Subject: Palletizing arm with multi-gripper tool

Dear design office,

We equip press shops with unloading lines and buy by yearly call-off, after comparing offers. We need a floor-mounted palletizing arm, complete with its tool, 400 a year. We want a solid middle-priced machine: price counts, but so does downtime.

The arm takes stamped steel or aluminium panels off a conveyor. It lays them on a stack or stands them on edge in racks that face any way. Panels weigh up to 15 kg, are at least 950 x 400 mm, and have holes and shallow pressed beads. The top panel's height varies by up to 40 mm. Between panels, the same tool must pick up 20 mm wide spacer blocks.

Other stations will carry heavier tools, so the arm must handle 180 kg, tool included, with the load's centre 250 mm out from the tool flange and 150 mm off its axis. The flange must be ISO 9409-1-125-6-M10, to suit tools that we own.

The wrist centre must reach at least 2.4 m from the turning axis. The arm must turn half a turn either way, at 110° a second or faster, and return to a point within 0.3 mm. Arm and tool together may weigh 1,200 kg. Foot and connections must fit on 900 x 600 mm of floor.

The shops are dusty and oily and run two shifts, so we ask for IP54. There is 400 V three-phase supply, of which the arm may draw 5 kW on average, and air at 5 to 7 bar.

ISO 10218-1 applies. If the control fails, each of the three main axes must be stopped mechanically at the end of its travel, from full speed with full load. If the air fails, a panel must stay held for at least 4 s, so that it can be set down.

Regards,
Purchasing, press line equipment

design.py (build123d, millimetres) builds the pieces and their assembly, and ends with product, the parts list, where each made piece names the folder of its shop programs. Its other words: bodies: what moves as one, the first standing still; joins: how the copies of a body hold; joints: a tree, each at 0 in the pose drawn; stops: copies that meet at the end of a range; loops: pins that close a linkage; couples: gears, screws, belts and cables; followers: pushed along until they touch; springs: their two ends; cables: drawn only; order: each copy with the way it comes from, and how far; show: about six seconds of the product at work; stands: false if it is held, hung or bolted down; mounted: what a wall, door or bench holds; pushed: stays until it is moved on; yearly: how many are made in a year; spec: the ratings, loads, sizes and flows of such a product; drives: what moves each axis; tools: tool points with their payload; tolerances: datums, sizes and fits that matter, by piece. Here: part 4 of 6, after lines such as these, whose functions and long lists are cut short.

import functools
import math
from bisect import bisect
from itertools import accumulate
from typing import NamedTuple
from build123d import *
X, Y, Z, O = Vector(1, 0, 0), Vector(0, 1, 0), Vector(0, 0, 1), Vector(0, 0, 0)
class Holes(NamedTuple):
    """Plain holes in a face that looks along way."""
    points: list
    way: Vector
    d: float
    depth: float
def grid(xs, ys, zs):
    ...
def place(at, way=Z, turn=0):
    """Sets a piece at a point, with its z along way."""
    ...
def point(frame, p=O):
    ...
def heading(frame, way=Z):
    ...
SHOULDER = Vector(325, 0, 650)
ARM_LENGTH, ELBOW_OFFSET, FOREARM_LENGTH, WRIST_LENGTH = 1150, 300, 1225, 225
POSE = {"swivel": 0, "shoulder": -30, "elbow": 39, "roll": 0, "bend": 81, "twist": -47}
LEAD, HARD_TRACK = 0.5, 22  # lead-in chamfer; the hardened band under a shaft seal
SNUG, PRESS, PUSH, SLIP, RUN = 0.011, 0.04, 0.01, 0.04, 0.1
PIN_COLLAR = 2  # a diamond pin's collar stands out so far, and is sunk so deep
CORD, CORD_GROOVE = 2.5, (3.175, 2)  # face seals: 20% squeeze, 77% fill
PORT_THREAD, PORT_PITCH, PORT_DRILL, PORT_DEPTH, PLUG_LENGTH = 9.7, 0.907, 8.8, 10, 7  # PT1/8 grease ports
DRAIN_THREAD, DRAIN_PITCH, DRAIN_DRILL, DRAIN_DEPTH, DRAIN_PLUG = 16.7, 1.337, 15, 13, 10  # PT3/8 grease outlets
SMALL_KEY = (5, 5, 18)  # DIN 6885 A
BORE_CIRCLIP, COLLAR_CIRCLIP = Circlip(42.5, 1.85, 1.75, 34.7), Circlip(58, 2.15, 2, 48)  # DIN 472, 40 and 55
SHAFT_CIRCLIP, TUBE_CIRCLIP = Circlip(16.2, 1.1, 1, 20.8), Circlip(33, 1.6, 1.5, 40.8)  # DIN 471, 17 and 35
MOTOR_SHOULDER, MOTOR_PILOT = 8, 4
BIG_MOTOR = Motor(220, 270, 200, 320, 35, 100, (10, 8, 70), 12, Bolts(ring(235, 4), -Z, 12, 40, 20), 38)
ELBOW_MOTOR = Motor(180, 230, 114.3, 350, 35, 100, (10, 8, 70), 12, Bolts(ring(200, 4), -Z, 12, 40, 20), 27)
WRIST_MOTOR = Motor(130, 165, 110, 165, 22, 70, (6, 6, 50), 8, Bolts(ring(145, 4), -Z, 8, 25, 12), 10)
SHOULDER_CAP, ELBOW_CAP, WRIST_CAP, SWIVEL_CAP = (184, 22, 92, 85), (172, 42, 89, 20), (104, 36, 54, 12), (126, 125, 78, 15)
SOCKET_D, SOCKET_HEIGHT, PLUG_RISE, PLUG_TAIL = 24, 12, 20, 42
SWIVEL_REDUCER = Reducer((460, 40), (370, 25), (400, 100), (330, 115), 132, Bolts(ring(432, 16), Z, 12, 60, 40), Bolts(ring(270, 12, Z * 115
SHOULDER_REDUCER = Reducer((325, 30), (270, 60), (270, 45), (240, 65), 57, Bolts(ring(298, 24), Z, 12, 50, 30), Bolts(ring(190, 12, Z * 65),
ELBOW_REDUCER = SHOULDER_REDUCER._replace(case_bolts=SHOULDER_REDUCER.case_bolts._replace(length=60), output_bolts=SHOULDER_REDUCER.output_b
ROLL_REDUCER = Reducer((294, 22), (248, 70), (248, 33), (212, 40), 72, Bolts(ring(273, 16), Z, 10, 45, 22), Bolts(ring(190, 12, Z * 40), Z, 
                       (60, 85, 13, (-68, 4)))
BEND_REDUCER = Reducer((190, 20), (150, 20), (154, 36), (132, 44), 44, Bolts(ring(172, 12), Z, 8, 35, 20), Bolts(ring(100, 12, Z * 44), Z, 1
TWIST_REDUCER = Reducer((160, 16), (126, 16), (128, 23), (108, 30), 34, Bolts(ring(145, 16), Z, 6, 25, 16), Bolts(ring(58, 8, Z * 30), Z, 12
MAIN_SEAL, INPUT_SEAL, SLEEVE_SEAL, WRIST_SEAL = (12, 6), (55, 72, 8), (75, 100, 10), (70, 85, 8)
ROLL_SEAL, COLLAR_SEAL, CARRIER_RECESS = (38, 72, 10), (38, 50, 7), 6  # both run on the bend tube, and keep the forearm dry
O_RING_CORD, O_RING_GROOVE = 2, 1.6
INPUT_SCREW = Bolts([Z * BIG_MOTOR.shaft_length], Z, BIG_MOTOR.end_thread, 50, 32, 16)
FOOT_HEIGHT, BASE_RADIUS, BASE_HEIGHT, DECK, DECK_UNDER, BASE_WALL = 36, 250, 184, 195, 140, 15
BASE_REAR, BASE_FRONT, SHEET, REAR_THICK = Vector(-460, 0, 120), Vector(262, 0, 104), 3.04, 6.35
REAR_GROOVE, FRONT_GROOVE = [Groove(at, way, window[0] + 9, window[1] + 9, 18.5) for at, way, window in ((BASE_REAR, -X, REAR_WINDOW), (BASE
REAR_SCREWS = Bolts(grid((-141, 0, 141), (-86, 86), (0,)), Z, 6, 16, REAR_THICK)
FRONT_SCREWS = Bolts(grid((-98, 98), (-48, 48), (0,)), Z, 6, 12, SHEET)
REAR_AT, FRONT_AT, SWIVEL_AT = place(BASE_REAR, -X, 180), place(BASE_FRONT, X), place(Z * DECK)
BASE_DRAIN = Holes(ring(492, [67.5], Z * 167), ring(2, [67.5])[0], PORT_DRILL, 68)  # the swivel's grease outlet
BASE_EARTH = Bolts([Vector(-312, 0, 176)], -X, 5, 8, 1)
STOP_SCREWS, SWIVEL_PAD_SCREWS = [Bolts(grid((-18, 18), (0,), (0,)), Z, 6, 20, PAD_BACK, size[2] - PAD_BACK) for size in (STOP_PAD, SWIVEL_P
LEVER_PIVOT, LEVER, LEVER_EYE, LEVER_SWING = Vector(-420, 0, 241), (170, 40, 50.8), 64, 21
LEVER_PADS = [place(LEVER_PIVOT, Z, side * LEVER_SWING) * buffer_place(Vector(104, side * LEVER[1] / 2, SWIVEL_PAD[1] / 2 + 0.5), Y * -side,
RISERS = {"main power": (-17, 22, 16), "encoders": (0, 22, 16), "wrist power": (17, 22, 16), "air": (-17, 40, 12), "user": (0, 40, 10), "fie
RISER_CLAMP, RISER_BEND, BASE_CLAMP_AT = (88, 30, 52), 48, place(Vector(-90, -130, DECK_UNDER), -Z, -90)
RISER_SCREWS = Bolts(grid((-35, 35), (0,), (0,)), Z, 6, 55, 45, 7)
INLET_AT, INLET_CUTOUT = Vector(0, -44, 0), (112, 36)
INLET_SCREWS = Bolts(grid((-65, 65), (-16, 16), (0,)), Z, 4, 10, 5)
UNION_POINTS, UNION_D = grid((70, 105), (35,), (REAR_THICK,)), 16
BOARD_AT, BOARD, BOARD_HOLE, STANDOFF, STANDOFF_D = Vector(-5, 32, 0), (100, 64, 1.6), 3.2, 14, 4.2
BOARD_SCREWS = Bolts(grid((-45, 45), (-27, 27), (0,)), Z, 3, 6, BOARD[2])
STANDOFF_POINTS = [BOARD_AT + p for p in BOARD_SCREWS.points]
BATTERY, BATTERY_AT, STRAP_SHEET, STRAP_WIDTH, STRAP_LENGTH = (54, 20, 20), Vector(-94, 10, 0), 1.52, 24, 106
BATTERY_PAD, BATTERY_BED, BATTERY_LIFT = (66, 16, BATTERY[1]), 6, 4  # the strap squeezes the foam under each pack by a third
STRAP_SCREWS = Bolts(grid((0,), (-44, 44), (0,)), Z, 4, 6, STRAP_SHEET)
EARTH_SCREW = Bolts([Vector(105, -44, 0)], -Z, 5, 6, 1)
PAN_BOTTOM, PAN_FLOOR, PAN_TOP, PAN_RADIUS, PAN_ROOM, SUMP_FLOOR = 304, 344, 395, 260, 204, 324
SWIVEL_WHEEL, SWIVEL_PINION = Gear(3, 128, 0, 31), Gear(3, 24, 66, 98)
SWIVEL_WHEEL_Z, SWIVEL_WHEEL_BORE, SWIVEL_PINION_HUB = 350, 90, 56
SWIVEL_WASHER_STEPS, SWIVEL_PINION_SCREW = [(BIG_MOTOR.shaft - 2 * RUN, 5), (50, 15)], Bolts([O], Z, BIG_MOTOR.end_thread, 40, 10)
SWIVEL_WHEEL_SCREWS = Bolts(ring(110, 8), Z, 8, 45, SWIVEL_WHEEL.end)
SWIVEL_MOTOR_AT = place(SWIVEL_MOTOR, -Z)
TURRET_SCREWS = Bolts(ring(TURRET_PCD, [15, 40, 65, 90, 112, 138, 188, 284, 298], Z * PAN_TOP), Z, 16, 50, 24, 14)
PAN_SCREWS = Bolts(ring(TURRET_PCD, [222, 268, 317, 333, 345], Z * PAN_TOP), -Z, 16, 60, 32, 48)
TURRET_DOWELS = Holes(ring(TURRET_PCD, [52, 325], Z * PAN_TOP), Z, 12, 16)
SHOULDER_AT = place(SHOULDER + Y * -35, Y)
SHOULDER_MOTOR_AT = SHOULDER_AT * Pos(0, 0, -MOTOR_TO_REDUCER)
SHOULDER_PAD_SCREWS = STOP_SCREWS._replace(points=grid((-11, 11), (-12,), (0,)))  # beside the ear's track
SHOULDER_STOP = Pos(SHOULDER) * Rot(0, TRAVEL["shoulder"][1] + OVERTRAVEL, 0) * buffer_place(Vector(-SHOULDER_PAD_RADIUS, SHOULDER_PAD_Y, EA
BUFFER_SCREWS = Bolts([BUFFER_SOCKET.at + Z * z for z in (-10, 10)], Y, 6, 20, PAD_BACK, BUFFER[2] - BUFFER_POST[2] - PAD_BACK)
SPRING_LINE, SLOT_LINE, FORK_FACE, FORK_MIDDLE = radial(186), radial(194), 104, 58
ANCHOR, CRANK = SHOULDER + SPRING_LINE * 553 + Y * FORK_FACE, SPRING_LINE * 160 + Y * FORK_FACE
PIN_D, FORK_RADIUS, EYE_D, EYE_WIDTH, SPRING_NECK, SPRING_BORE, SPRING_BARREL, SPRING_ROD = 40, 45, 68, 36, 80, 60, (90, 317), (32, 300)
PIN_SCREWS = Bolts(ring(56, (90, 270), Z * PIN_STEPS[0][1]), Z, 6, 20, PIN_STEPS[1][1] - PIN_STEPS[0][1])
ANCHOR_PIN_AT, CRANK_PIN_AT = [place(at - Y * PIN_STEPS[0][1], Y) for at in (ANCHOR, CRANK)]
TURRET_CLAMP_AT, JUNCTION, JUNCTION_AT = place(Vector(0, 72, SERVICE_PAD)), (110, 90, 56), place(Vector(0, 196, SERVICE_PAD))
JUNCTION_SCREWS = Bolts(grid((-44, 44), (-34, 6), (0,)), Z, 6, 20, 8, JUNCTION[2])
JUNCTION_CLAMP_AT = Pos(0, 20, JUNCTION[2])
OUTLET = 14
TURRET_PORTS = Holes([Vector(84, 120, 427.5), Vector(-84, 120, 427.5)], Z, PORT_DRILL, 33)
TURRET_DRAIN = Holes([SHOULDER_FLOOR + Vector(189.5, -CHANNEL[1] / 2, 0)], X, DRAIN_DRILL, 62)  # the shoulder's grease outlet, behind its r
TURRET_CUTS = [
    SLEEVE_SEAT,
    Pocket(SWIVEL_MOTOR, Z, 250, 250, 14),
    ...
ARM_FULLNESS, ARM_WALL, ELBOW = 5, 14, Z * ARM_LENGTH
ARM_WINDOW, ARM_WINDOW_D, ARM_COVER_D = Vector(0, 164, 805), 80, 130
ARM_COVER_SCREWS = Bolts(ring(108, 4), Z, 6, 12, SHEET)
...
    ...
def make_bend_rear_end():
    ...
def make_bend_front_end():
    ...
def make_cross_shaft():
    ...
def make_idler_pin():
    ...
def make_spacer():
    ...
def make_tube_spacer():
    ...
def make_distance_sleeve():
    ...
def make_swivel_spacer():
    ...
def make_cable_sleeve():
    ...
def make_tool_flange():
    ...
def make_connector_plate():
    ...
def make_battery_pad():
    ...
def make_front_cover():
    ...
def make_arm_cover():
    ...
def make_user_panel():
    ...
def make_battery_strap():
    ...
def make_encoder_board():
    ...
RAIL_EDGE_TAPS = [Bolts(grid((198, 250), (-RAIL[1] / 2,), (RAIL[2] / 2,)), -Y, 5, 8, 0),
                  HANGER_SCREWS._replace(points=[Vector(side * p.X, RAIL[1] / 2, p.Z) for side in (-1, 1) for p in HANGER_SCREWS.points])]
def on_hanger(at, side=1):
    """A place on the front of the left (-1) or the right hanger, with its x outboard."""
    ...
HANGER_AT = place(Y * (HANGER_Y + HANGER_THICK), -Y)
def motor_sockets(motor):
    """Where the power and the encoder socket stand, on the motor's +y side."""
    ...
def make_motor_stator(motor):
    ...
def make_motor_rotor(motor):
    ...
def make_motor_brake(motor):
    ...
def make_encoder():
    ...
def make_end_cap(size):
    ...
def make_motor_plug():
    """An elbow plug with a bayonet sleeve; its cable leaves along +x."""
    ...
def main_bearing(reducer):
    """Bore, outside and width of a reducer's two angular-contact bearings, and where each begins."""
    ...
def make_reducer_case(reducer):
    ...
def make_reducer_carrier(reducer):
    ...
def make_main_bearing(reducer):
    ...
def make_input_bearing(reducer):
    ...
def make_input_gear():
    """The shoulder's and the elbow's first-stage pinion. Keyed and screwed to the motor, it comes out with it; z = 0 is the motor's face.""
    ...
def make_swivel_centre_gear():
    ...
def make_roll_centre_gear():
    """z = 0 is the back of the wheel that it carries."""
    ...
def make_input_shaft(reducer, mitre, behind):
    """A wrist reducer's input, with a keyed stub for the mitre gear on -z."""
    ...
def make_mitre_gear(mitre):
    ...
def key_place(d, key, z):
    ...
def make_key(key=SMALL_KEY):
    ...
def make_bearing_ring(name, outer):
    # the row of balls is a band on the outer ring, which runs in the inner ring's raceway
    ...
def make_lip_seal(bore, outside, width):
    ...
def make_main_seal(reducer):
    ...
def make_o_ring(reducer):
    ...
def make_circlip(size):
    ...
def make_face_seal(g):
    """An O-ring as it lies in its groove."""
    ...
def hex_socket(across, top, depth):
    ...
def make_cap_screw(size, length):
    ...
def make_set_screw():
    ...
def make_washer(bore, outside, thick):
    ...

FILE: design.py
def make_diamond_pin(d, length):
    """Its upper half is relieved along x, so that it only stops the joint from turning about the round dowel."""
    r, land = d / 2, d / 7
    with BuildPart() as pin:
        shank, head = (d + SNUG) / 2, (d - SNUG) / 2  # m6 and g6
        turned([(0, 0), (shank - LEAD, 0), (shank, LEAD), (shank, length / 2), (head, length / 2), (head, length - LEAD), (head - LEAD, length), (0, length)])
        tube(0, d + 2 * PIN_COLLAR, length / 2 - PIN_COLLAR, length / 2 - RUN)
        for side in (-1, 1):
            relief = [(side * u, v) for u, v in ((land, -r), (d, -r), (d, r), (land, r), (0.8 * r, 0))]
            extrude(outline(relief, Plane.XY.offset(length / 2)), length / 2, dir=Z, mode=Mode.SUBTRACT)
    return pin.part


def make_grease_plug():
    with BuildPart() as plug:
        tube(0, PORT_THREAD, -PLUG_LENGTH, 0)
        hex_socket(5, 0, 4)
    return plug.part


def make_outlet_plug():
    with BuildPart() as plug:
        tube(0, DRAIN_THREAD, -DRAIN_PLUG, 0)
        hex_socket(8, 0, 6)
    return plug.part


def make_flange_plug():
    with BuildPart() as plug:
        tube(0, FLANGE_PLUG[0], -FLANGE_PLUG[2], 0)
        hex_socket(14, 0, 8)
    return plug.part


def make_stop_pad(size, bolts):
    with BuildPart() as stop:
        block(size, radius=6)
        clear(bolts)
    return stop.part


def spring_eye():
    tube(0, EYE_D, 0, EYE_WIDTH)
    tube(0, PIN_D, 0, EYE_WIDTH, mode=Mode.SUBTRACT)


def make_balancer_barrel():
    """Its eye turns about z, and it lies along +x. The gas jacket round its bore is left solid"""
    (d, length), middle = SPRING_BARREL, Z * (EYE_WIDTH / 2)
    with BuildPart() as barrel:
        turned([(0, 24), (17, 24), (17, SPRING_NECK), (d / 2, SPRING_NECK, 8), (d / 2, length, 4), (0, length)], middle, X)
        tube(0, 18, 0, d / 2 + 12, middle + X * (SPRING_NECK + 30), -Y)  # charging valve
        tube(0, SPRING_BORE, SPRING_NECK + 10, length - 18, middle, X, Mode.SUBTRACT)
        tube(0, SPRING_ROD[0] + RUN, SPRING_NECK + 10, length, middle, X, Mode.SUBTRACT)
        spring_eye()
    return barrel.part


def make_balancer_rod():
    d, length = SPRING_ROD
    with BuildPart() as rod:
        tube(0, d, 24, length, Z * (EYE_WIDTH / 2), -X)
        tube(0, SPRING_BORE - RUN, length - 24, length, Z * (EYE_WIDTH / 2), -X)
        spring_eye()
    return rod.part


def make_connector_block(size, bolts, outlets, taps=(), sockets=()):
    """A sealed multi-port connector; each outlet is a point, a direction and a diameter. The sockets on its -y side take elbow plugs."""
    with BuildPart() as box:
        block(size, radius=8)
        fillet(box.faces().sort_by(Axis.Z)[-1].edges(), 3)
        for at, way, d in outlets:
            turned([(0, -OUTLET - 1), (d / 2 + 2, -OUTLET - 1), (d / 2 + 2, -6), (d / 2, -6), (d / 2, 0), (0, 0)], at, way)
        for at in sockets:
            tube(0, SOCKET_D, 0, SOCKET_HEIGHT, at, -Y)
        if bolts:
            clear(bolts)
        for pattern in taps:
            tap(pattern)
    return box.part


def make_inlet():
    with BuildPart() as inlet:
        block((142, 44, INLET_SCREWS.grip), radius=4)
        block((118, 42, 29), radius=4)
        block((108, 32, 20), Z * -20, 3)
        block((108, 32, 18), Z * 11, 3, mode=Mode.SUBTRACT)
        tube(0, 2.5, 11, 24, grid(range(-44, 45, 8), (-7, 7), (0,)))
        clear(INLET_SCREWS)
    return inlet.part


def make_union():
    with BuildPart() as union:
        with BuildSketch():
            RegularPolygon(12, 6, major_radius=False)
        extrude(amount=6)
        tube(0, 20, 0, 22)
        tube(0, UNION_D, -16, 0)
        tube(0, 12, -16, 22, mode=Mode.SUBTRACT)
    return union.part


def make_union_nut():
    with BuildPart() as nut:
        with BuildSketch():
            RegularPolygon(11, 6, major_radius=False)
            Circle(UNION_D / 2, mode=Mode.SUBTRACT)
        extrude(amount=5)
    return nut.part


def make_standoff():
    with BuildPart() as standoff:
        tube(3, STANDOFF_D, 0, STANDOFF)
    return standoff.part


def make_battery():
    with BuildPart() as battery:
        block(BATTERY)
        fillet(battery.edges().filter_by(Axis.X), 3)
    return battery.part


def make_hose_clamp(size, bore, bolts):
    # its two halves are one solid, and the ribs that grip are left off
    with BuildPart() as clamp:
        block(size, radius=6)
        tube(0, bore + 1, -size[1], size[1], Z * (size[2] / 2), Y, Mode.SUBTRACT)
        clear(bolts)
    return clamp.part


def make_riser_clamp():
    # its three layers are one solid
    with BuildPart() as clamp:
        block(RISER_CLAMP, radius=6)
        for across, height, d in RISERS.values():
            tube(0, d, -RISER_CLAMP[1], RISER_CLAMP[1], Vector(across, 0, height), Y, Mode.SUBTRACT)
        clear(RISER_SCREWS)
    return clamp.part


def make_conduit_guide():
    (waist, mouth), half = GUIDE_BORE, GUIDE[1] / 2
    with BuildPart() as guide:
        block(GUIDE, radius=6)
        turned([(0, -half), (mouth / 2, -half), (waist / 2, -half / 2, 10), (waist / 2, half / 2, 10), (mouth / 2, half), (0, half)], Z * (GUIDE[2] / 2), Y, Mode.SUBTRACT)
        clear(GUIDE_SCREWS)
    return guide.part


def make_linear_bushing(top):
    with BuildPart() as bush:
        shaft([(BUSH_D - SLIP, top)])
        block(BUSH_FLANGE, Z * -BUSH_FLANGE[2], 18)
        tube(0, ROD_D + SLIP, -BUSH_FLANGE[2], top, mode=Mode.SUBTRACT)
        clear(BUSH_SCREWS)
    return bush.part


def hexagon(across, start, end):
    with BuildSketch(Plane.XY.offset(start)) as flats:
        RegularPolygon(across / 2, 6, major_radius=False)
    extrude(flats.sketch, end - start)


def make_contact_sensor():
    with BuildPart() as sensor:
        tube(0, SENSOR_THREAD.size, -SENSOR_THREAD.length, SENSOR_TAIL)
        hexagon(17, 0, 4)
    return sensor.part


LIFT_TAPS = [LIFT_SCREW._replace(way=-Z), LIFT_SCREW._replace(points=[Z * -LIFT_BASE])]


def make_lift_barrel():
    """It stands on its foot, which breathes through a sintered plug."""
    with BuildPart() as barrel:
        shaft([(LIFT_D, LIFT_FOOT - 2), (LIFT_D - 1.5, LIFT_LENGTH - LIFT_FOOT), (LIFT_D, LIFT_LENGTH)])
        tube(0, 13, 0, -LIFT_PORT.Y, Z * LIFT_PORT.Z, -Y)
        tube(0, 13, 0, LIFT_D / 2 + 4, Z * (LIFT_LENGTH - LIFT_PORT.Z), -Y)
        tube(0, LIFT_BORE, LIFT_FOOT, LIFT_FOOT + PAD_TRAVEL + LIFT_PISTON + 1, mode=Mode.SUBTRACT)
        tube(0, LIFT_ROD + RUN, LIFT_FOOT, LIFT_LENGTH, mode=Mode.SUBTRACT)
        tap(LIFT_TAPS[0])
    return barrel.part


def make_lift_rod():
    piston, (across, long) = LIFT_FOOT + PAD_TRAVEL, LIFT_JOINT
    with BuildPart() as rod:
        tube(0, LIFT_BORE - RUN, piston, piston + LIFT_PISTON)
        tube(0, LIFT_ROD, piston, -LIFT_BASE)
        hexagon(across, -LIFT_BASE - long, -LIFT_BASE)
        tap(LIFT_TAPS[1])
    return rod.part


def spout(fitting):
    return Vector(fitting[5], 0, fitting[4])


def make_elbow_fitting(fitting):
    """Its head swivels; the tube leaves along +x."""
    thread, start, end, d, height, reach = fitting
    with BuildPart() as elbow:
        tube(0, thread, -PAD_PORT.length, 0)
        hexagon(16, 0, start)
        turned([(0, start), (d / 2, start), (d / 2, end, 2), (0, end)])
        tube(0, 16, 0, reach, Z * height, X)
        tube(0, FITTING_BORE + 1, 0, reach, Z * height, X, Mode.SUBTRACT)
        tube(0, FITTING_BORE, -PAD_PORT.length, height + 6, mode=Mode.SUBTRACT)
    return elbow.part


def make_cell_valve():
    # its ball and sieve are left out
    across, high = CELL_VALVE
    with BuildPart() as valve:
        with BuildSketch():
            RegularPolygon(across / 2, 6, major_radius=False)
        extrude(amount=high)
        tube(0, CELL_TAPS.size, -CELL_TAPS.length, 0)
        tube(0, ORIFICE_D, -CELL_TAPS.length, high, mode=Mode.SUBTRACT)
    return valve.part


def ejector_port(name, side):
    return Vector(EJECTOR_PORTS[name], -side * (EJECTOR[1] / 2 + OUTLET), EJECTOR[2] / 2)


def make_ejector():
    """It lies on one side, with its ports toward -y, and is screwed on from either side. It blows off through the slots at its inner end."""
    long, high, thick = EJECTOR
    with BuildPart() as ejector:
        block(EJECTOR, radius=5)
        tube(0, 18, 0, OUTLET, [ejector_port(name, 1) for name in EJECTOR_PORTS], Y)
        for k in range(4):
            block((3, thick - 12, 3), Vector(10 + 7 * k - long / 2, -high / 2, thick / 2), way=Y, mode=Mode.SUBTRACT)
        clear(EJECTOR_SCREWS)
    return ejector.part


def make_vacuum_switch():
    """It shares its ejector's frame."""
    with BuildPart() as switch:
        block(VACUUM_SWITCH, Vector(VACUUM_SWITCH[3], -EJECTOR[1] / 2, EJECTOR[2] / 2), 3, -Y)
    return switch.part


def make_vacuum_valve():
    """It stands on its back; +y is up."""
    with BuildPart() as valve:
        block(VALVE, radius=4)
        tap(VALVE_SCREWS)
        for bolts in (SILENCER, VALVE_INLETS, VALVE_OUTLET):
            tap(bolts, bolts.thread)
    return valve.part


def make_valve_coil():
    with BuildPart() as coil:
        block(COIL, COIL_AT, 4, -Y)
    return coil.part

def make_air_filter():
    d, neck, length = FILTER
    with BuildPart() as bowl:
        tube(0, VALVE_OUTLET.size, -VALVE_OUTLET.length, 0)
        hexagon(17, 0, neck)
        turned([(0, neck), (d / 2, neck, 3), (d / 2, length, 10), (0, length)])
        tap(FILTER_OUTLET, FILTER_OUTLET.thread)
    return bowl.part


def make_branch_tee():
    d, drop, arm = TEE
    with BuildPart() as tee:
        tube(0, FILTER_OUTLET.size, -FILTER_OUTLET.length, 0)
        hexagon(19, 0, 8)
        tube(0, d - 6, 0, drop)
        turned([(0, -arm), (d / 2, -arm, 2), (d / 2, -12), (d / 2 - 2, -12), (d / 2 - 2, 12), (d / 2, 12), (d / 2, arm, 2), (0, arm)], Z * drop, X)
    return tee.part


def make_pressure_switch():
    d, length = PRESSURE_SWITCH
    with BuildPart() as switch:
        tube(0, GAUGE_PORT.size, -GAUGE_PORT.length, 0)
        hexagon(d + 1, 0, 8)
        turned([(0, 0), (d / 2, 0), (d / 2, length, 2), (0, length)])
    return switch.part


def make_silencer():
    with BuildPart() as silencer:
        turned([(0, -SILENCER.length), (5, -SILENCER.length), (5, 0), (9, 0), (9, 8), (8, 8), (7, 40, 2), (0, 40)])
    return silencer.part


MANIFOLD_TAPS = PILOT_VALVE_SCREWS._replace(points=[at + p for at in PILOT_VALVE_POINTS for p in PILOT_VALVE_SCREWS.points])


def make_manifold():
    with BuildPart() as manifold:
        block(MANIFOLD, radius=2)
        for at, way in MANIFOLD_PORTS.values():
            tube(0, COLLET[0], 0, COLLET[1], at, way)
        clear(MANIFOLD_SCREWS)
        tap(MANIFOLD_TAPS)
        tap(GAUGE_PORT, GAUGE_PORT.thread)
    return manifold.part


def make_pilot_valve():
    with BuildPart() as valve:
        block(PILOT_VALVE, radius=2)
        clear(PILOT_VALVE_SCREWS)
    return valve.part


def make_cable_tie():
    """It shares the rail's frame."""
    (wide, thick), half = CABLE_TIE, RAIL[1] / 2
    corners = [(-half, 0, RUN), (half, 0, RUN), (half, RAIL[2], RUN), (MANIFOLD_AT.Y + MANIFOLD_PORTS["supply"][0].Y, RAIL[2] + LINE_HEIGHT, LINE_D / 2), (-half, RAIL[2], RUN)]
    with BuildPart() as tie:
        extrude(hull(corners, Plane.YZ, -thick), wide, dir=X)
        block((wide + 2, 6, 4), Vector(wide / 2, 0, -4 - RUN))
        extrude(hull(corners, Plane.YZ), wide, dir=X, mode=Mode.SUBTRACT)
    return tie.part


def make_slide_body():
    """It shares the side plate's frame."""
    thick, wide, long = SLIDE_BODY
    with BuildPart() as body:
        block(SLIDE_BODY, Vector(SIDE_PLATE[0] + thick / 2, 0, SLIDE_TOP - long), 2)
        tube(0, 20, 12, 22 + SLIDE_STROKE, SLIDE_AXIS, mode=Mode.SUBTRACT)
        tube(0, 10 + RUN, 0, 12, SLIDE_AXIS, mode=Mode.SUBTRACT)
        tube(0, 12, 0, OUTLET + 6, SLIDE_PORTS)
        for p in grid((0, 9), (-wide / 2, wide / 2), (0,)):
            block((SWITCH_SLOT[0], 2 * SWITCH_SLOT[1], long), SLIDE_AXIS + p, mode=Mode.SUBTRACT)
        tap(SLIDE_SCREWS)
    return body.part


def make_slide_table():
    thick, wide, long = SLIDE_BODY
    with BuildPart() as table:
        block((SLIDE_TABLE, wide - 6, long + 8), SLIDE_AXIS + Vector((thick + SLIDE_TABLE) / 2 + RUN, 0, -2), 2)
        block((thick + SLIDE_TABLE - 8, wide - 4, 9), CHUCK_AT, 2)
        tube(0, 10, -2, 22 + SLIDE_STROKE, SLIDE_AXIS)
        tube(0, 20 - RUN, 12 + SLIDE_STROKE, 22 + SLIDE_STROKE, SLIDE_AXIS)
        drill(Holes([SLIDE_AXIS + p for p in grid(((thick + SLIDE_TABLE) / 2,), (3 - wide / 2,), (20, 60, 100))], -Y, *TABLE_HOLE))
        tap(CHUCK_SCREWS.at(Pos(CHUCK_AT)), 9)
    return table.part


def make_chuck_body():
    with BuildPart() as body:
        block(CHUCK, Z * -CHUCK[2], 2)
        for side in (-1, 1):
            slot = Vector(side * (JAW_X - JAW_STROKE / 2), 0, -CHUCK[2])
            block((12 + JAW_STROKE, 8 + RUN, 4), slot, mode=Mode.SUBTRACT)
            block((12 + JAW_STROKE, 14 + RUN, 5 + RUN), slot + Z * (4 - RUN / 2), mode=Mode.SUBTRACT)
        clear(CHUCK_SCREWS)
    return body.part


def make_chuck_jaw():
    with BuildPart() as jaw:
        block((*JAW[:2], JAW[2] - RUN))
        block((12, 8, JAW[2] + 4))
        block((12, 14, 5), Z * (JAW[2] + 4))
        tap(FINGER_SCREWS, JAW[2] - 1)
    return jaw.part


# ---- Where the links and the moving parts stand -----------------------------------------------------------------------
BASE = Rot(0, 0, -90)
TURRET = BASE * Rot(0, 0, POSE["swivel"])
ARM = TURRET * Pos(SHOULDER) * Rot(0, POSE["shoulder"], 0)
CASING = ARM * Pos(ELBOW) * Rot(0, POSE["elbow"], 0)
FOREARM = CASING * Pos(ROLL_AXIS) * Rot(POSE["roll"], 0, 0)
WRIST = FOREARM * Pos(FOREARM_LENGTH, 0, 0)
HOUSING = WRIST * Rot(0, POSE["bend"], 0)
TOOL = HOUSING * Pos(WRIST_LENGTH, 0, 0) * Rot(0, -90, 0) * Rot(0, 0, -POSE["twist"])


def meshed(driver, driver_teeth, follower, follower_teeth):
    """The follower's place, turned about its axis until its teeth lie between the driver's."""
    angles, tangents = [], []
    for one, other in ((driver, follower), (follower, driver)):
        toward = point(one.inverse(), other.position)
        angles.append(math.degrees(math.atan2(toward.Y, toward.X)))
        tangents.append(heading(one, Z.cross(toward)))
    along = math.copysign(1, tangents[0].dot(tangents[1]))
    return follower * Rot(0, 0, angles[1] - (180 + along * angles[0] * driver_teeth) % 360 / follower_teeth)


REAR, PLATE, PANEL = BASE * REAR_AT, CASING * PLATE_AT, CASING * POD_COVER_AT
BOARD_PLACE, STRAP_PLACE = REAR * place(BOARD_AT + Z * (REAR_THICK - STANDOFF), -Z), REAR * place(BATTERY_AT, -Z)
BATTERIES = [STRAP_PLACE * Pos(0, k * BATTERY[1], 0) for k in (-1, 0, 1)]
FOREARM_PLACE = FOREARM * place(X * FOREARM_ROOT, X)
COLLAR_PLACE = FOREARM_PLACE * Pos(0, 0, TUBE_LENGTH)
REDUCERS = {"Swivel": (SWIVEL_REDUCER, BASE * SWIVEL_AT), "Shoulder": (SHOULDER_REDUCER, TURRET * SHOULDER_AT), "Elbow": (ELBOW_REDUCER, CASING * ELBOW_AT),
            "Roll": (ROLL_REDUCER, CASING * ROLL_AT), "Bend": (BEND_REDUCER, WRIST * BEND_AT), "Twist": (TWIST_REDUCER, HOUSING * TWIST_AT)}
FLANGE_PLACE = TOOL * place(Z * FLANGE_THICK, -Z)
CARRIERS = {"Swivel": TURRET * SWIVEL_AT, "Shoulder": ARM * Pos(-SHOULDER) * SHOULDER_AT, "Elbow": ARM * Pos(ELBOW) * ELBOW_AT,
            "Roll": FOREARM * place(X * CASING_FRONT, X), "Bend": HOUSING * BEND_AT, "Twist": FLANGE_PLACE * Pos(0, 0, FLANGE_BORES[0][1] - TWIST_REDUCER.output[1])}
MOTORS = {"Swivel": (BIG_MOTOR, TURRET * SWIVEL_MOTOR_AT), "Shoulder": (BIG_MOTOR, TURRET * SHOULDER_MOTOR_AT), "Elbow": (ELBOW_MOTOR, CASING * ELBOW_MOTOR_AT),
          **{name.title(): (WRIST_MOTOR, PLATE * Pos(at) * Rot(0, 0, 90 if at.X < 1 else -90)) for name, at in WRIST_MOTORS.items()}}
SWIVEL_WHEEL_PLACE, ROLL_WHEEL_PLACE = TURRET * Pos(0, 0, SWIVEL_WHEEL_Z), CASING * place(ROLL_AXIS + X * GEAR_X["roll"], X)
BEND_TUBE, TWIST_SHAFT = FOREARM * place(X * BEND_TUBE_X, X), FOREARM * place(X * TWIST_SHAFT_X, X)
BEND_ENDS, TWIST_ENDS = [BEND_TUBE, BEND_TUBE * Pos(0, 0, BEND_FRONT_Z)], [TWIST_SHAFT, TWIST_SHAFT * Pos(0, 0, TWIST_FRONT_Z)]
ROTORS = {"Swivel": meshed(SWIVEL_WHEEL_PLACE, SWIVEL_WHEEL.teeth, MOTORS["Swivel"][1], SWIVEL_PINION.teeth), "Shoulder": MOTORS["Shoulder"][1], "Elbow": MOTORS["Elbow"][1],
          "Roll": meshed(ROLL_WHEEL_PLACE, ROLL_WHEEL.teeth, MOTORS["Roll"][1], PINIONS["roll"].teeth),
          "Bend": meshed(BEND_TUBE, BEND_WHEEL.teeth, MOTORS["Bend"][1], PINIONS["bend"].teeth),
          "Twist": meshed(TWIST_SHAFT, TWIST_WHEEL.teeth, MOTORS["Twist"][1], PINIONS["twist"].teeth)}
BIG_MITRES = [WRIST * place(X * -HOLLOW_MITRE.distance, X)]
BIG_MITRES += [meshed(BIG_MITRES[0], BIG_MITRE.teeth, WRIST * place(Y * BIG_MITRE.distance, -Y), BIG_MITRE.teeth)]
SMALL_MITRES = [WRIST * place(X * -SMALL_MITRE.distance, X)]
SMALL_MITRES += [meshed(SMALL_MITRES[0], SMALL_MITRE.teeth, WRIST * place(Y * -SMALL_MITRE.distance, Y), SMALL_MITRE.teeth) * Rot(0, 0, 180)]
OVER = Rot(180, 0, 0)
MITRE_TO_SHAFT, SHAFT_TO_GEAR = Pos(0, 0, SMALL_MITRE.distance + CROSS_START) * OVER, Pos(0, 0, CROSS_START - CHEEK_GEAR_Y)
CROSS_SHAFTS = [SMALL_MITRES[1] * MITRE_TO_SHAFT]
IDLER_PLACE = meshed(CROSS_SHAFTS[0], CHEEK_GEAR.teeth, HOUSING * place(Vector(IDLER_X, CHEEK_GEAR_Y - CHEEK_GEAR.start, 0), -Y), IDLER.teeth)
IDLER_PIN = HOUSING * place(Vector(IDLER_X, JOURNAL_END + IDLER_PIN_STEPS[0][1], 0), -Y)
CROSS_SHAFTS += [meshed(IDLER_PLACE, IDLER.teeth, HOUSING * place(Vector(CROSS_X, CROSS_START, 0), -Y), CHEEK_GEAR.teeth)]
SMALL_MITRES += [CROSS_SHAFTS[1] * MITRE_TO_SHAFT.inverse()]
SMALL_MITRES += [meshed(SMALL_MITRES[2], SMALL_MITRE.teeth, HOUSING * place(X * (CROSS_X + SMALL_MITRE.distance), -X), SMALL_MITRE.teeth)]
BEND_INPUT, TWIST_INPUT = BIG_MITRES[1] * OVER, SMALL_MITRES[3] * OVER
SET_SCREWS = [at * place(Vector(-mitre.bore / 2 - SET_SCREW[1], 0, mitre.set_screw), -X) for mitre, at in zip((HOLLOW_MITRE, BIG_MITRE), BIG_MITRES)]
GEAR_ENDS = [at * Pos(0, 0, SMALL_MITRE.length) for at in SMALL_MITRES] + [at * SHAFT_TO_GEAR * Pos(0, 0, CHEEK_GEAR.end) for at in CROSS_SHAFTS]
EYES = [point(frame, at + Y * (FORK_MIDDLE - EYE_WIDTH / 2 - FORK_FACE)) for frame, at in ((TURRET, ANCHOR), (ARM, CRANK))]
BALANCER = [Location(Plane(eye, x_dir=EYES[1] - EYES[0], z_dir=heading(TURRET, Y))) for eye in EYES]
PINS = [TURRET * ANCHOR_PIN_AT, ARM * CRANK_PIN_AT]
STOP_PADS, SWIVEL_PADS = [ARM * at for at in ELBOW_STOPS], [BASE * at for at in LEVER_PADS]
TURRET_PINS = [TURRET * Location(Plane(p - Z * 15, x_dir=TURRET_DOWELS.points[1] - TURRET_DOWELS.points[0], z_dir=Z)) for p in TURRET_DOWELS.points]
PLATE_PINS = [PLATE * place(p + Z * 10, -Z) for p in PLATE_DOWELS.points]
RISER_CLAMPS = [BASE * BASE_CLAMP_AT, TURRET * TURRET_CLAMP_AT]
LEVER_PLACE = BASE * Pos(LEVER_PIVOT + Z * RUN)
CLAMPS = [*[ARM * place(p, Y) for p in ARM_CLAMPS], CASING * CASING_CLAMP_AT, TOOL * Pos(0, -RAIL_Y, 0) * RAIL_CLAMP_AT, TURRET * JUNCTION_AT * JUNCTION_CLAMP_AT]
HARNESS_HOLDERS = [ARM * place(p, Y) for p in HARNESS_CLAMPS]
BEARING_PLACES = {
    "7203": [at * Pos(0, 0, CROSS_START - y) for at in CROSS_SHAFTS for y in CROSS_BEARINGS],
    "6203": [TWIST_SHAFT * Pos(0, 0, TWIST_BEARING_Z), IDLER_PLACE * Pos(0, 0, IDLER_BORES[0][1])],
    "6803": [TWIST_SHAFT * Pos(0, 0, STEADY_Z)], "6902": [TWIST_SHAFT * Pos(0, 0, TWIST_REAR_STEPS[0][1]) * OVER],
    "6907": [BEND_TUBE * Pos(0, 0, z) for z in TUBE_BEARINGS_Z],
    "6912": [WRIST * place(Y * (NEAR_INNER - 2), -Y)], "6818": [TURRET * Pos(0, 0, PAN_TOP)]}
KEYS = [*[at * key_place(TUBE_SEAT, SMALL_KEY, z) for at, z in zip(BEND_ENDS, BEND_TUBE_KEYS)], *[at * key_place(SHAFT_D, SMALL_KEY, z) for at, z in zip(TWIST_ENDS, TWIST_SHAFT_KEYS)],
        *[at * key_place(SHAFT_D, SMALL_KEY, z) for at in CROSS_SHAFTS for z in CROSS_KEYS],
        BEND_INPUT * key_place(BIG_MITRE.bore, SMALL_KEY, -MITRE_KEY), TWIST_INPUT * key_place(SHAFT_D, SMALL_KEY, -MITRE_KEY)]
SPACERS = [*[at * Pos(0, 0, CROSS_START - CIRCLIP_Y) for at in CROSS_SHAFTS], TWIST_SHAFT * Pos(0, 0, TWIST_MITRE_Z - SPACER[2])]  # a circlip lies round each
ROLL_SEAL_PLACE = CARRIERS["Roll"] * Pos(0, 0, ROLL_REDUCER.output[1] - CARRIER_RECESS - ROLL_SEAL[2])
COLLAR_SEAL_PLACE = COLLAR_PLACE * Pos(0, 0, QUILL_END - COLLAR_CUTS[2].steps[1][1] + COLLAR_SEAL[2]) * OVER
PORTS = [(TURRET, TURRET_PORTS), *[(ARM, holes) for holes in ARM_PORTS], (CASING, CASING_PORTS), (PLATE, PLATE_PORTS), (HOUSING, COVER_PORT), (HOUSING, CHEEK_PORT),
         (BASE, BASE_DRAIN), (WRIST, NECK_PORT), (HOUSING, TWIST_PORT)]
GREASE_PLUGS = [frame * place(p, holes.way) for frame, holes in PORTS for p in holes.points]
OUTLET_PLUGS = [frame * place(holes.points[0], holes.way) for frame, holes in ((TURRET, TURRET_DRAIN), (CASING, CASING_DRAIN))]
PLUG_TURNS = {"Swivel": 180, "Shoulder": 180, "Elbow": 30, "Roll": 50, "Bend": 50, "Twist": 180}
PLUGS = {name: [at * place(p, Y, PLUG_TURNS[name]) for p in motor_sockets(motor)] for name, (motor, at) in MOTORS.items()}
MULTIPORT_PLUGS = [CASING * MULTIPORT_AT * place(p, -Y, MULTIPORT_PLUG_TURN) for p in MULTIPORT_SOCKETS]
UNIONS = [*[REAR * Pos(p) for p in UNION_POINTS], CASING * place(BRACKET_UNION, X)]
UNION_NUTS = [at * Pos(0, 0, -thick) * OVER for at, thick in zip(UNIONS, (REAR_THICK, REAR_THICK, SHEET))]
RAILS = [TOOL * Pos(0, y, 0) for y in (-RAIL_Y, RAIL_Y)]
STATIONS = [TOOL * Pos(-STATION_X, 0, 0), TOOL * Pos(STATION_X, 0, 0) * Rot(0, 0, 180)]
LIFTS = [at * Pos(LIFT_AXIS + Z * LIFT_BASE) for at in STATIONS]
LIFT_PLATES = [at * Pos(0, LIFT_AXIS.Y, z) for at in STATIONS for z in (ROD_BOTTOM, 0)]
BRACKETS = [at * SENSOR_BRACKET_AT for at in STATIONS]
SENSORS = [at * place(SENSOR_THREAD.points[0], SENSOR_THREAD.way) for at in BRACKETS]
RODS = [at * Pos(p) for at in STATIONS for p in ROD_POINTS]
ROD_PAIRS = [at * Pos(0, y, 0) for at in STATIONS for y in (-RAIL_Y, RAIL_Y)]
BEAMS = [at * Pos(0, 0, PAD_TOP) for at in STATIONS]
PADS = [at * Pos(-shift, 0, 0) for at, shift in zip(BEAMS, PAD_SHIFTS)]
ROD_CAPS = [at * Pos(0, 0, top) for at, top in zip(RODS[4:], (ROD_TOP, ROD_TOP, SHORT_ROD_TOP, SHORT_ROD_TOP))]
HOSE_FITTINGS = [at * place(PAD_PORT.points[0], X, 90) for at in PADS]
SIDE_PLATES = [ROD_PAIRS[k] * Pos(0, 0, ROD_BOTTOM) * SIDE_PLATE_AT for k in (3, 0)]
CHUCK_PLACE = SIDE_PLATES[0] * Pos(CHUCK_AT)
JAWS = [CHUCK_PLACE * Pos(side * JAW_X, 0, -CHUCK[2] - JAW[2]) for side in (-1, 1)]
VALVE_PLACE, MANIFOLD_PLACE = TOOL * VALVE_PLATE_AT * Pos(VALVE_AT), RAILS[0] * Pos(MANIFOLD_AT)
VALVE_FITTINGS = [VALVE_PLACE * place(p, Y, turn) for p, turn in zip(VALVE_INLETS.points, (180, 60))]
FILTER_PLACE = VALVE_PLACE * place(VALVE_OUTLET.points[0], -Y)
TEE_PLACE, GAUGE_PLACE = FILTER_PLACE * Pos(FILTER_OUTLET.points[0]), MANIFOLD_PLACE * place(GAUGE_PORT.points[0], Y)
PILOT_VALVES = [MANIFOLD_PLACE * Pos(p) for p in PILOT_VALVE_POINTS]
HANGERS = [TOOL * place(Y * HANGER_Y, Y, 180), TOOL * HANGER_AT]
EJECTOR_SEATS, HOSE_HOLDERS = [[TOOL * on_hanger(at, side) for side in (-1, 1)] for at in (EJECTOR_AT, HOSE_HOLDER_AT)]
EJECTORS = [EJECTOR_SEATS[0] * Pos(0, 0, EJECTOR[2]) * OVER, EJECTOR_SEATS[1]]
PINION_ENDS = [ROTORS[name] * Pos(0, 0, MOTOR_SHOULDER + PINION_LENGTH) for name in ("Roll", "Bend", "Twist")]
SWIVEL_PINION_END = ROTORS["Swivel"] * Pos(0, 0, MOTOR_SHOULDER + SWIVEL_PINION.end)

# each kind of screw: its pattern, and the places of that pattern
SCREWS = {
    **{f"{name} case screw": (reducer.case_bolts, [at]) for name, (reducer, at) in REDUCERS.items()},
    **{f"{name} output screw": (REDUCERS[name][0].output_bolts, [at]) for name, at in CARRIERS.items()},
    **{f"{name} motor screw": (motor.bolts, [at]) for name, (motor, at) in MOTORS.items()},
    "Rear screw": (REAR_SCREWS, [REAR]), "Front screw": (FRONT_SCREWS, [BASE * FRONT_AT]), "Inlet screw": (INLET_SCREWS, [REAR * Pos(INLET_AT + Z * REAR_THICK)]),
    "Base earth screw": (BASE_EARTH, [BASE]), "Input screw": (INPUT_SCREW, [ROTORS["Shoulder"], ROTORS["Elbow"]]),
    "Harness screw": (HARNESS_SCREWS, HARNESS_HOLDERS), "Bracket screw": (BRACKET_SCREWS, BRACKETS),
    "Board screw": (BOARD_SCREWS, [BOARD_PLACE]), "Strap screw": (STRAP_SCREWS, [STRAP_PLACE]), "Earth screw": (EARTH_SCREW, [REAR]),
    "Swivel wheel screw": (SWIVEL_WHEEL_SCREWS, [SWIVEL_WHEEL_PLACE]), "Swivel pinion screw": (SWIVEL_PINION_SCREW, [SWIVEL_PINION_END]),
    "Turret screw": (TURRET_SCREWS, [TURRET]), "Pan screw": (PAN_SCREWS, [TURRET]), "Junction screw": (JUNCTION_SCREWS, [TURRET * JUNCTION_AT]), "Stop screw": (STOP_SCREWS, STOP_PADS),
    "Forward stop screw": (SHOULDER_PAD_SCREWS, [TURRET * SHOULDER_STOP]), "Buffer screw": (BUFFER_SCREWS, [TURRET]), "Connector bracket screw": (CONNECTOR_BRACKET_SCREWS, [CASING]),
    "Swivel stop screw": (SWIVEL_PAD_SCREWS, SWIVEL_PADS), "Riser screw": (RISER_SCREWS, RISER_CLAMPS),

    "Pin screw": (PIN_SCREWS, PINS), "Arm cover screw": (ARM_COVER_SCREWS, [ARM * place(ARM_WINDOW, -Y)]), "Clamp screw": (CLAMP_SCREWS, CLAMPS),
    "Plate screw": (PLATE_SCREWS, [PLATE]), "Panel screw": (POD_SCREWS, [PANEL]), "Multiport screw": (MULTIPORT_SCREWS, [CASING * MULTIPORT_AT]),
    "Roll wheel screw": (ROLL_WHEEL_SCREWS, [ROLL_WHEEL_PLACE]), "Pinion screw": (PINION_SCREW, PINION_ENDS),
    "Gear screw": (GEAR_SCREW, GEAR_ENDS), "Guide screw": (GUIDE_SCREWS, [CASING * GUIDE_AT]),
    "Collar screw": (COLLAR_SCREWS, [COLLAR_PLACE]), "Wrist screw": (WRIST_SCREWS, [WRIST]), "Cover screw": (COVER_SCREWS, [HOUSING]), "Cheek screw": (CHEEK_SCREWS, [HOUSING]),
    "Tool screw": (TOOL_SCREWS, [TOOL]), "Rail screw": (RAIL_SCREWS, RAILS), "Cross bar screw": (CROSS_BAR_SCREWS, STATIONS), "Bushing screw": (BUSH_SCREWS, RODS),
    "Tie screw": (TIE_SCREWS, [at * Pos(0, 0, ROD_TOP) for at in ROD_PAIRS[:2]]), "Rod screw": (ROD_SCREWS, [at * Pos(0, 0, ROD_BOTTOM) for at in ROD_PAIRS]),
    "Pad screw": (PAD_SCREWS, BEAMS), "Orifice plate screw": (PAD_PLATE_SCREWS, PADS), "Side plate screw": (SIDE_PLATE_SCREWS, SIDE_PLATES),
    "Slide screw": (SLIDE_SCREWS, SIDE_PLATES[:1]), "Chuck screw": (CHUCK_SCREWS, [CHUCK_PLACE]), "Finger screw": (FINGER_SCREWS, JAWS),
    "Valve plate screw": (VALVE_PLATE_SCREWS, [TOOL * VALVE_PLATE_AT]), "Valve screw": (VALVE_SCREWS, [VALVE_PLACE]), "Ejector screw": (EJECTOR_SCREWS, EJECTOR_SEATS),
    "Rod cap screw": (CAP_SCREW, ROD_CAPS), "Lift plate screw": (LIFT_PLATE_SCREWS, LIFT_PLATES[::2]),
    "Lift screw": (LIFT_SCREW, [at * place(bolts.points[0], bolts.way) for at in LIFTS for bolts in LIFT_TAPS]),
    "Hanger screw": (RAIL_EDGE_TAPS[1], RAILS[:1]), "Hose holder screw": (HOSE_HOLDER_SCREWS, HOSE_HOLDERS), "Sensor box screw": (SENSOR_BOX_SCREWS, [TOOL * SENSOR_BOX_AT]),
    "Manifold screw": (MANIFOLD_SCREWS, [MANIFOLD_PLACE]), "Pilot valve screw": (PILOT_VALVE_SCREWS, PILOT_VALVES),
}


def screw_places(name):
    bolts, frames = SCREWS[name]
    return [frame * place(p + bolts.way * (bolts.grip + bolts.washer), bolts.way) for frame in frames for p in bolts.points]


def each(places, piece, shift=Pos()):
    return [at * shift * piece for at in places]


def face_seals(places, g):
    return each(places, make_face_seal(g), place(g.at - g.way * (CORD_GROOVE[1] / 2), g.way))


def screws(name):
    return each(screw_places(name), make_cap_screw(SCREWS[name][0].size, SCREWS[name][0].length))


def reducer_parts(name, make):
    """Places one kind of part of the reducer of that joint."""
    reducer, at = REDUCERS[name]
    heights = {make_main_bearing: main_bearing(reducer)[3], make_main_seal: [reducer.nose[1] - MAIN_SEAL[1]], make_o_ring: [O_RING_GROOVE / 2]}
    if reducer.input_bearings:
        heights[make_input_bearing] = reducer.input_bearings[3]
    return each([(CARRIERS[name] if make is make_reducer_carrier else at) * Pos(0, 0, z) for z in heights.get(make, [0])], make(reducer))


def motor_places(*names):
    return [MOTORS[name][1] for name in names]


def motor_backs(*names):
    return [MOTORS[name][1] * Pos(0, 0, -MOTORS[name][0].length) * OVER for name in names]


MAIN_AXES, WRIST_AXES = ("Swivel", "Shoulder"), ("Roll", "Bend", "Twist")
ON_SHAFT = Pos(0, 0, MOTOR_SHOULDER)

if __name__ == "__main__":
    assembly = Compound(children=[
        BASE * make_base(),  # Base-1
        BASE * Pos(0, 0, DECK_UNDER) * make_cable_sleeve(),  # Cable sleeve-1
        BASE * FRONT_AT * make_front_cover(),  # Front cover-1
        *face_seals([BASE], FRONT_GROOVE),  # Front O-ring
        *face_seals([BASE], REAR_GROOVE),  # Rear O-ring
        REAR * make_connector_plate(),  # Connector plate-1
        REAR * Pos(INLET_AT + Z * REAR_THICK) * make_inlet(),  # Inlet connector-1
        *each(UNIONS, make_union()),  # Bulkhead union
        *each(UNION_NUTS, make_union_nut()),  # Union nut
        *each([REAR * place(p + Z * REAR_THICK, -Z) for p in STANDOFF_POINTS], make_standoff()),  # Standoff
        BOARD_PLACE * make_encoder_board(),  # Encoder board-1
        *each(BATTERIES, make_battery_pad(), Pos(0, BATTERY[1] / 2, 0) * Rot(90, 0, 0)),  # Battery pad
        *each(BATTERIES, make_battery(), Pos(0, 0, BATTERY_LIFT)),  # Battery pack
        STRAP_PLACE * make_battery_strap(),  # Battery strap-1
        *each([REAR * place(EARTH_SCREW.points[0], -Z), BASE * place(BASE_EARTH.points[0], -X)], make_washer(5.3, 10, 1)),  # Earth lug
        TURRET * make_gear_pan(),  # Gear pan-1
        TURRET * make_turret(),  # Turret-1
        ARM * make_lower_arm(),  # Lower arm-1
        ARM * place(ARM_WINDOW, -Y) * make_arm_cover(),  # Arm cover-1
        CASING * make_elbow_casing(),  # Elbow casing-1
        PLATE * make_motor_plate(),  # Motor plate-1
        PANEL * make_user_panel(),  # User panel-1
        FOREARM_PLACE * make_forearm(),  # Forearm-1
        COLLAR_PLACE * make_wrist_collar(),  # Wrist collar-1
        WRIST * make_wrist_body(),  # Wrist body-1
        HOUSING * make_tilting_housing(),  # Tilting housing-1
        HOUSING * make_drive_cheek(),  # Drive cheek-1
        HOUSING * make_gear_cover(),  # Gear cover-1
        FLANGE_PLACE * make_tool_flange(),  # Tool flange-1
        *reducer_parts("Swivel", make_reducer_case),  # Swivel reducer case
        *reducer_parts("Swivel", make_reducer_carrier),  # Swivel carrier
        *reducer_parts("Swivel", make_main_bearing),  # Swivel main bearing
        *reducer_parts("Swivel", make_main_seal),  # Swivel main seal
        *reducer_parts("Swivel", make_o_ring),  # Swivel O-ring
        *reducer_parts("Shoulder", make_reducer_case),  # Shoulder reducer case
        *reducer_parts("Shoulder", make_reducer_carrier),  # Shoulder carrier
        *reducer_parts("Shoulder", make_main_bearing),  # Shoulder main bearing
        *reducer_parts("Shoulder", make_main_seal),  # Shoulder main seal
        *reducer_parts("Shoulder", make_o_ring),  # Shoulder O-ring
        *reducer_parts("Elbow", make_reducer_case),  # Elbow reducer case
        *reducer_parts("Elbow", make_reducer_carrier),  # Elbow carrier
        *reducer_parts("Elbow", make_main_bearing),  # Elbow main bearing
        *reducer_parts("Elbow", make_main_seal),  # Elbow main seal
        *reducer_parts("Elbow", make_o_ring),  # Elbow O-ring
        *reducer_parts("Roll", make_reducer_case),  # Roll reducer case
        *reducer_parts("Roll", make_reducer_carrier),  # Roll carrier
        *reducer_parts("Roll", make_main_bearing),  # Roll main bearing
        *reducer_parts("Roll", make_main_seal),  # Roll main seal
        *reducer_parts("Roll", make_o_ring),  # Roll O-ring
        *reducer_parts("Bend", make_reducer_case),  # Bend reducer case
        *reducer_parts("Bend", make_reducer_carrier),  # Bend carrier
        *reducer_parts("Bend", make_main_bearing),  # Bend main bearing
        *reducer_parts("Bend", make_main_seal),  # Bend main seal
        *reducer_parts("Bend", make_o_ring),  # Bend O-ring
        *reducer_parts("Twist", make_reducer_case),  # Twist reducer case
        *reducer_parts("Twist", make_reducer_carrier),  # Twist carrier
        *reducer_parts("Twist", make_main_bearing),  # Twist main bearing
        *reducer_parts("Twist", make_main_seal),  # Twist main seal
        *reducer_parts("Twist", make_o_ring),  # Twist O-ring
        SWIVEL_WHEEL_PLACE * make_swivel_centre_gear(),  # Swivel input-1
        ROTORS["Shoulder"] * make_input_gear(),  # Shoulder input-1
        ROTORS["Elbow"] * make_input_gear(),  # Elbow input-1
        ROLL_WHEEL_PLACE * make_roll_centre_gear(),  # Roll input-1
        BEND_INPUT * make_input_shaft(BEND_REDUCER, BIG_MITRE, BEND_AT.position.Y - BIG_MITRE.distance),  # Bend input-1
        TWIST_INPUT * make_input_shaft(TWIST_REDUCER, SMALL_MITRE, TWIST_AT.position.X - CROSS_X - SMALL_MITRE.distance),  # Twist input-1
        *reducer_parts("Roll", make_input_bearing),  # Roll input bearing
        *reducer_parts("Bend", make_input_bearing),  # Bend input bearing
        *reducer_parts("Twist", make_input_bearing),  # Twist input bearing
        *each(motor_places(*MAIN_AXES), make_motor_stator(BIG_MOTOR)),  # Main motor stator
        *each([ROTORS[name] for name in MAIN_AXES], make_motor_rotor(BIG_MOTOR)),  # Main motor rotor
        *each(motor_places(*MAIN_AXES), make_motor_brake(BIG_MOTOR)),  # Main motor brake
        *each(motor_backs(*MAIN_AXES), make_encoder()),  # Main motor encoder
        *each(motor_backs("Swivel"), make_end_cap(SWIVEL_CAP)),  # Swivel motor cap
        *each(motor_backs("Shoulder"), make_end_cap(SHOULDER_CAP)),  # Shoulder motor cap
        *each(motor_places("Elbow"), make_motor_stator(ELBOW_MOTOR)),  # Elbow motor stator
        ROTORS["Elbow"] * make_motor_rotor(ELBOW_MOTOR),  # Elbow motor rotor-1
        *each(motor_places("Elbow"), make_motor_brake(ELBOW_MOTOR)),  # Elbow motor brake
        *each(motor_backs("Elbow"), make_encoder()),  # Elbow motor encoder
        *each(motor_backs("Elbow"), make_end_cap(ELBOW_CAP)),  # Elbow motor cap
        *each(motor_places(*WRIST_AXES), make_motor_stator(WRIST_MOTOR)),  # Wrist motor stator
        *each([ROTORS[name] for name in WRIST_AXES], make_motor_rotor(WRIST_MOTOR)),  # Wrist motor rotor
        *each(motor_places(*WRIST_AXES), make_motor_brake(WRIST_MOTOR)),  # Wrist motor brake
        *each(motor_backs(*WRIST_AXES), make_encoder()),  # Wrist motor encoder
        *each(motor_backs(*WRIST_AXES), make_end_cap(WRIST_CAP)),  # Wrist motor cap
        *each([at for pair in (*PLUGS.values(), MULTIPORT_PLUGS) for at in pair], make_motor_plug()),  # Motor plug
        SWIVEL_WHEEL_PLACE * make_swivel_wheel(),  # Swivel wheel-1
        SWIVEL_WHEEL_PLACE * Pos(0, 0, SWIVEL_WHEEL.end) * make_swivel_spacer(),  # Swivel spacer-1
        ROTORS["Swivel"] * ON_SHAFT * make_swivel_pinion(),  # Swivel pinion-1
        SWIVEL_PINION_END * Pos(0, 0, -SWIVEL_WASHER_STEPS[0][1]) * make_swivel_pinion_washer(),  # Swivel pinion washer-1
        ROTORS["Roll"] * ON_SHAFT * make_roll_pinion(),  # Roll pinion-1
        ROTORS["Bend"] * ON_SHAFT * make_bend_pinion(),  # Bend pinion-1
        ROTORS["Twist"] * ON_SHAFT * make_twist_pinion(),  # Twist pinion-1
        *each(PINION_ENDS, make_pinion_washer(), Pos(0, 0, -PINION_WASHER_STEPS[0][1])),  # Pinion washer
        ROLL_WHEEL_PLACE * make_roll_wheel(),  # Roll wheel-1
        BEND_TUBE * Pos(0, 0, BEND_WHEEL_Z) * make_bend_wheel(),  # Bend wheel-1
        TWIST_SHAFT * Pos(0, 0, TWIST_WHEEL_Z) * make_twist_wheel(),  # Twist wheel-1
        BEND_TUBE * Pos(0, 0, BEND_WHEEL_Z) * OVER * make_circlip(TUBE_CIRCLIP),  # Bend wheel circlip-1
        TWIST_SHAFT * Pos(0, 0, TWIST_WHEEL_Z) * OVER * make_circlip(SHAFT_CIRCLIP),  # Twist wheel circlip-1
        BEND_TUBE * Pos(0, 0, BEND_MIDDLE_Z) * make_bend_tube(),  # Bend tube-1
        BEND_ENDS[0] * make_bend_rear_end(),  # Bend rear end-1
        BEND_ENDS[1] * make_bend_front_end(),  # Bend front end-1
        TWIST_SHAFT * Pos(0, 0, TWIST_MIDDLE_Z) * make_twist_shaft(),  # Twist shaft-1
        TWIST_ENDS[0] * make_twist_rear_end(),  # Twist rear end-1
        TWIST_ENDS[1] * make_twist_front_end(),  # Twist front end-1
        TWIST_SHAFT * Pos(0, 0, TWIST_BEARING_Z) * OVER * make_distance_sleeve(),  # Distance sleeve-1
        *each([BEND_TUBE * Pos(0, 0, BEND_WHEEL_Z + WHEEL_LENGTH), BIG_MITRES[0] * OVER], make_tube_spacer()),  # Tube spacer
        COLLAR_PLACE * Pos(0, 0, QUILL_BEARING) * make_circlip(COLLAR_CIRCLIP),  # Collar circlip-1
        BIG_MITRES[0] * make_mitre_gear(HOLLOW_MITRE),  # Hollow mitre gear-1
        BIG_MITRES[1] * make_mitre_gear(BIG_MITRE),  # Large mitre gear-1
        *each(SMALL_MITRES, make_mitre_gear(SMALL_MITRE)),  # Small mitre gear
        *each(SET_SCREWS, make_set_screw()),  # Set screw
        *each(CROSS_SHAFTS, make_cross_shaft()),  # Cross shaft
        *each(CROSS_SHAFTS, make_cheek_gear(), SHAFT_TO_GEAR),  # Cheek gear
        *each(GEAR_ENDS, make_gear_washer()),  # Gear washer
        *each(SPACERS, make_circlip(BORE_CIRCLIP)),  # Circlip
        IDLER_PLACE * make_idler(),  # Idler-1
        IDLER_PIN * make_idler_pin(),  # Idler pin-1
        IDLER_PIN * Pos(0, 0, IDLER_GROOVE) * make_circlip(SHAFT_CIRCLIP),  # Idler circlip-1
        *each(SPACERS, make_spacer()),  # Spacer
        *each(KEYS, make_key()),  # Key
        *each(BEARING_PLACES["7203"], make_bearing_ring("7203", outer=False)),  # Bearing 7203 inner
        *each(BEARING_PLACES["7203"], make_bearing_ring("7203", outer=True)),  # Bearing 7203 outer
        *each(BEARING_PLACES["6203"], make_bearing_ring("6203", outer=False)),  # Bearing 6203 inner
        *each(BEARING_PLACES["6203"], make_bearing_ring("6203", outer=True)),  # Bearing 6203 outer
        *each(BEARING_PLACES["6803"], make_bearing_ring("6803", outer=False)),  # Bearing 6803 inner
        *each(BEARING_PLACES["6803"], make_bearing_ring("6803", outer=True)),  # Bearing 6803 outer
        *each(BEARING_PLACES["6902"], make_bearing_ring("6902", outer=False)),  # Bearing 6902 inner
        *each(BEARING_PLACES["6902"], make_bearing_ring("6902", outer=True)),  # Bearing 6902 outer
        *each(BEARING_PLACES["6907"], make_bearing_ring("6907", outer=False)),  # Bearing 6907 inner
        *each(BEARING_PLACES["6907"], make_bearing_ring("6907", outer=True)),  # Bearing 6907 outer
        *each(BEARING_PLACES["6912"], make_bearing_ring("6912", outer=False)),  # Bearing 6912 inner
        *each(BEARING_PLACES["6912"], make_bearing_ring("6912", outer=True)),  # Bearing 6912 outer
        *each(BEARING_PLACES["6818"], make_bearing_ring("6818", outer=False)),  # Bearing 6818 inner
        *each(BEARING_PLACES["6818"], make_bearing_ring("6818", outer=True)),  # Bearing 6818 outer
        TURRET * Pos(0, 0, PAN_TOP + TURRET_CUTS[0].steps[1][1] - SLEEVE_SEAL[2]) * make_lip_seal(*SLEEVE_SEAL),  # Sleeve seal-1
        ROLL_SEAL_PLACE * make_lip_seal(*ROLL_SEAL),  # Roll seal-1
        COLLAR_SEAL_PLACE * make_lip_seal(*COLLAR_SEAL),  # Collar seal-1
        *each([MOTORS["Shoulder"][1], MOTORS["Elbow"][1]], make_lip_seal(*INPUT_SEAL), Pos(0, 0, 32) * OVER),  # Input seal
        HOUSING * place(Y * (SEAL_FACE - WRIST_SEAL[2]), Y) * make_lip_seal(*WRIST_SEAL),  # Wrist seal-1
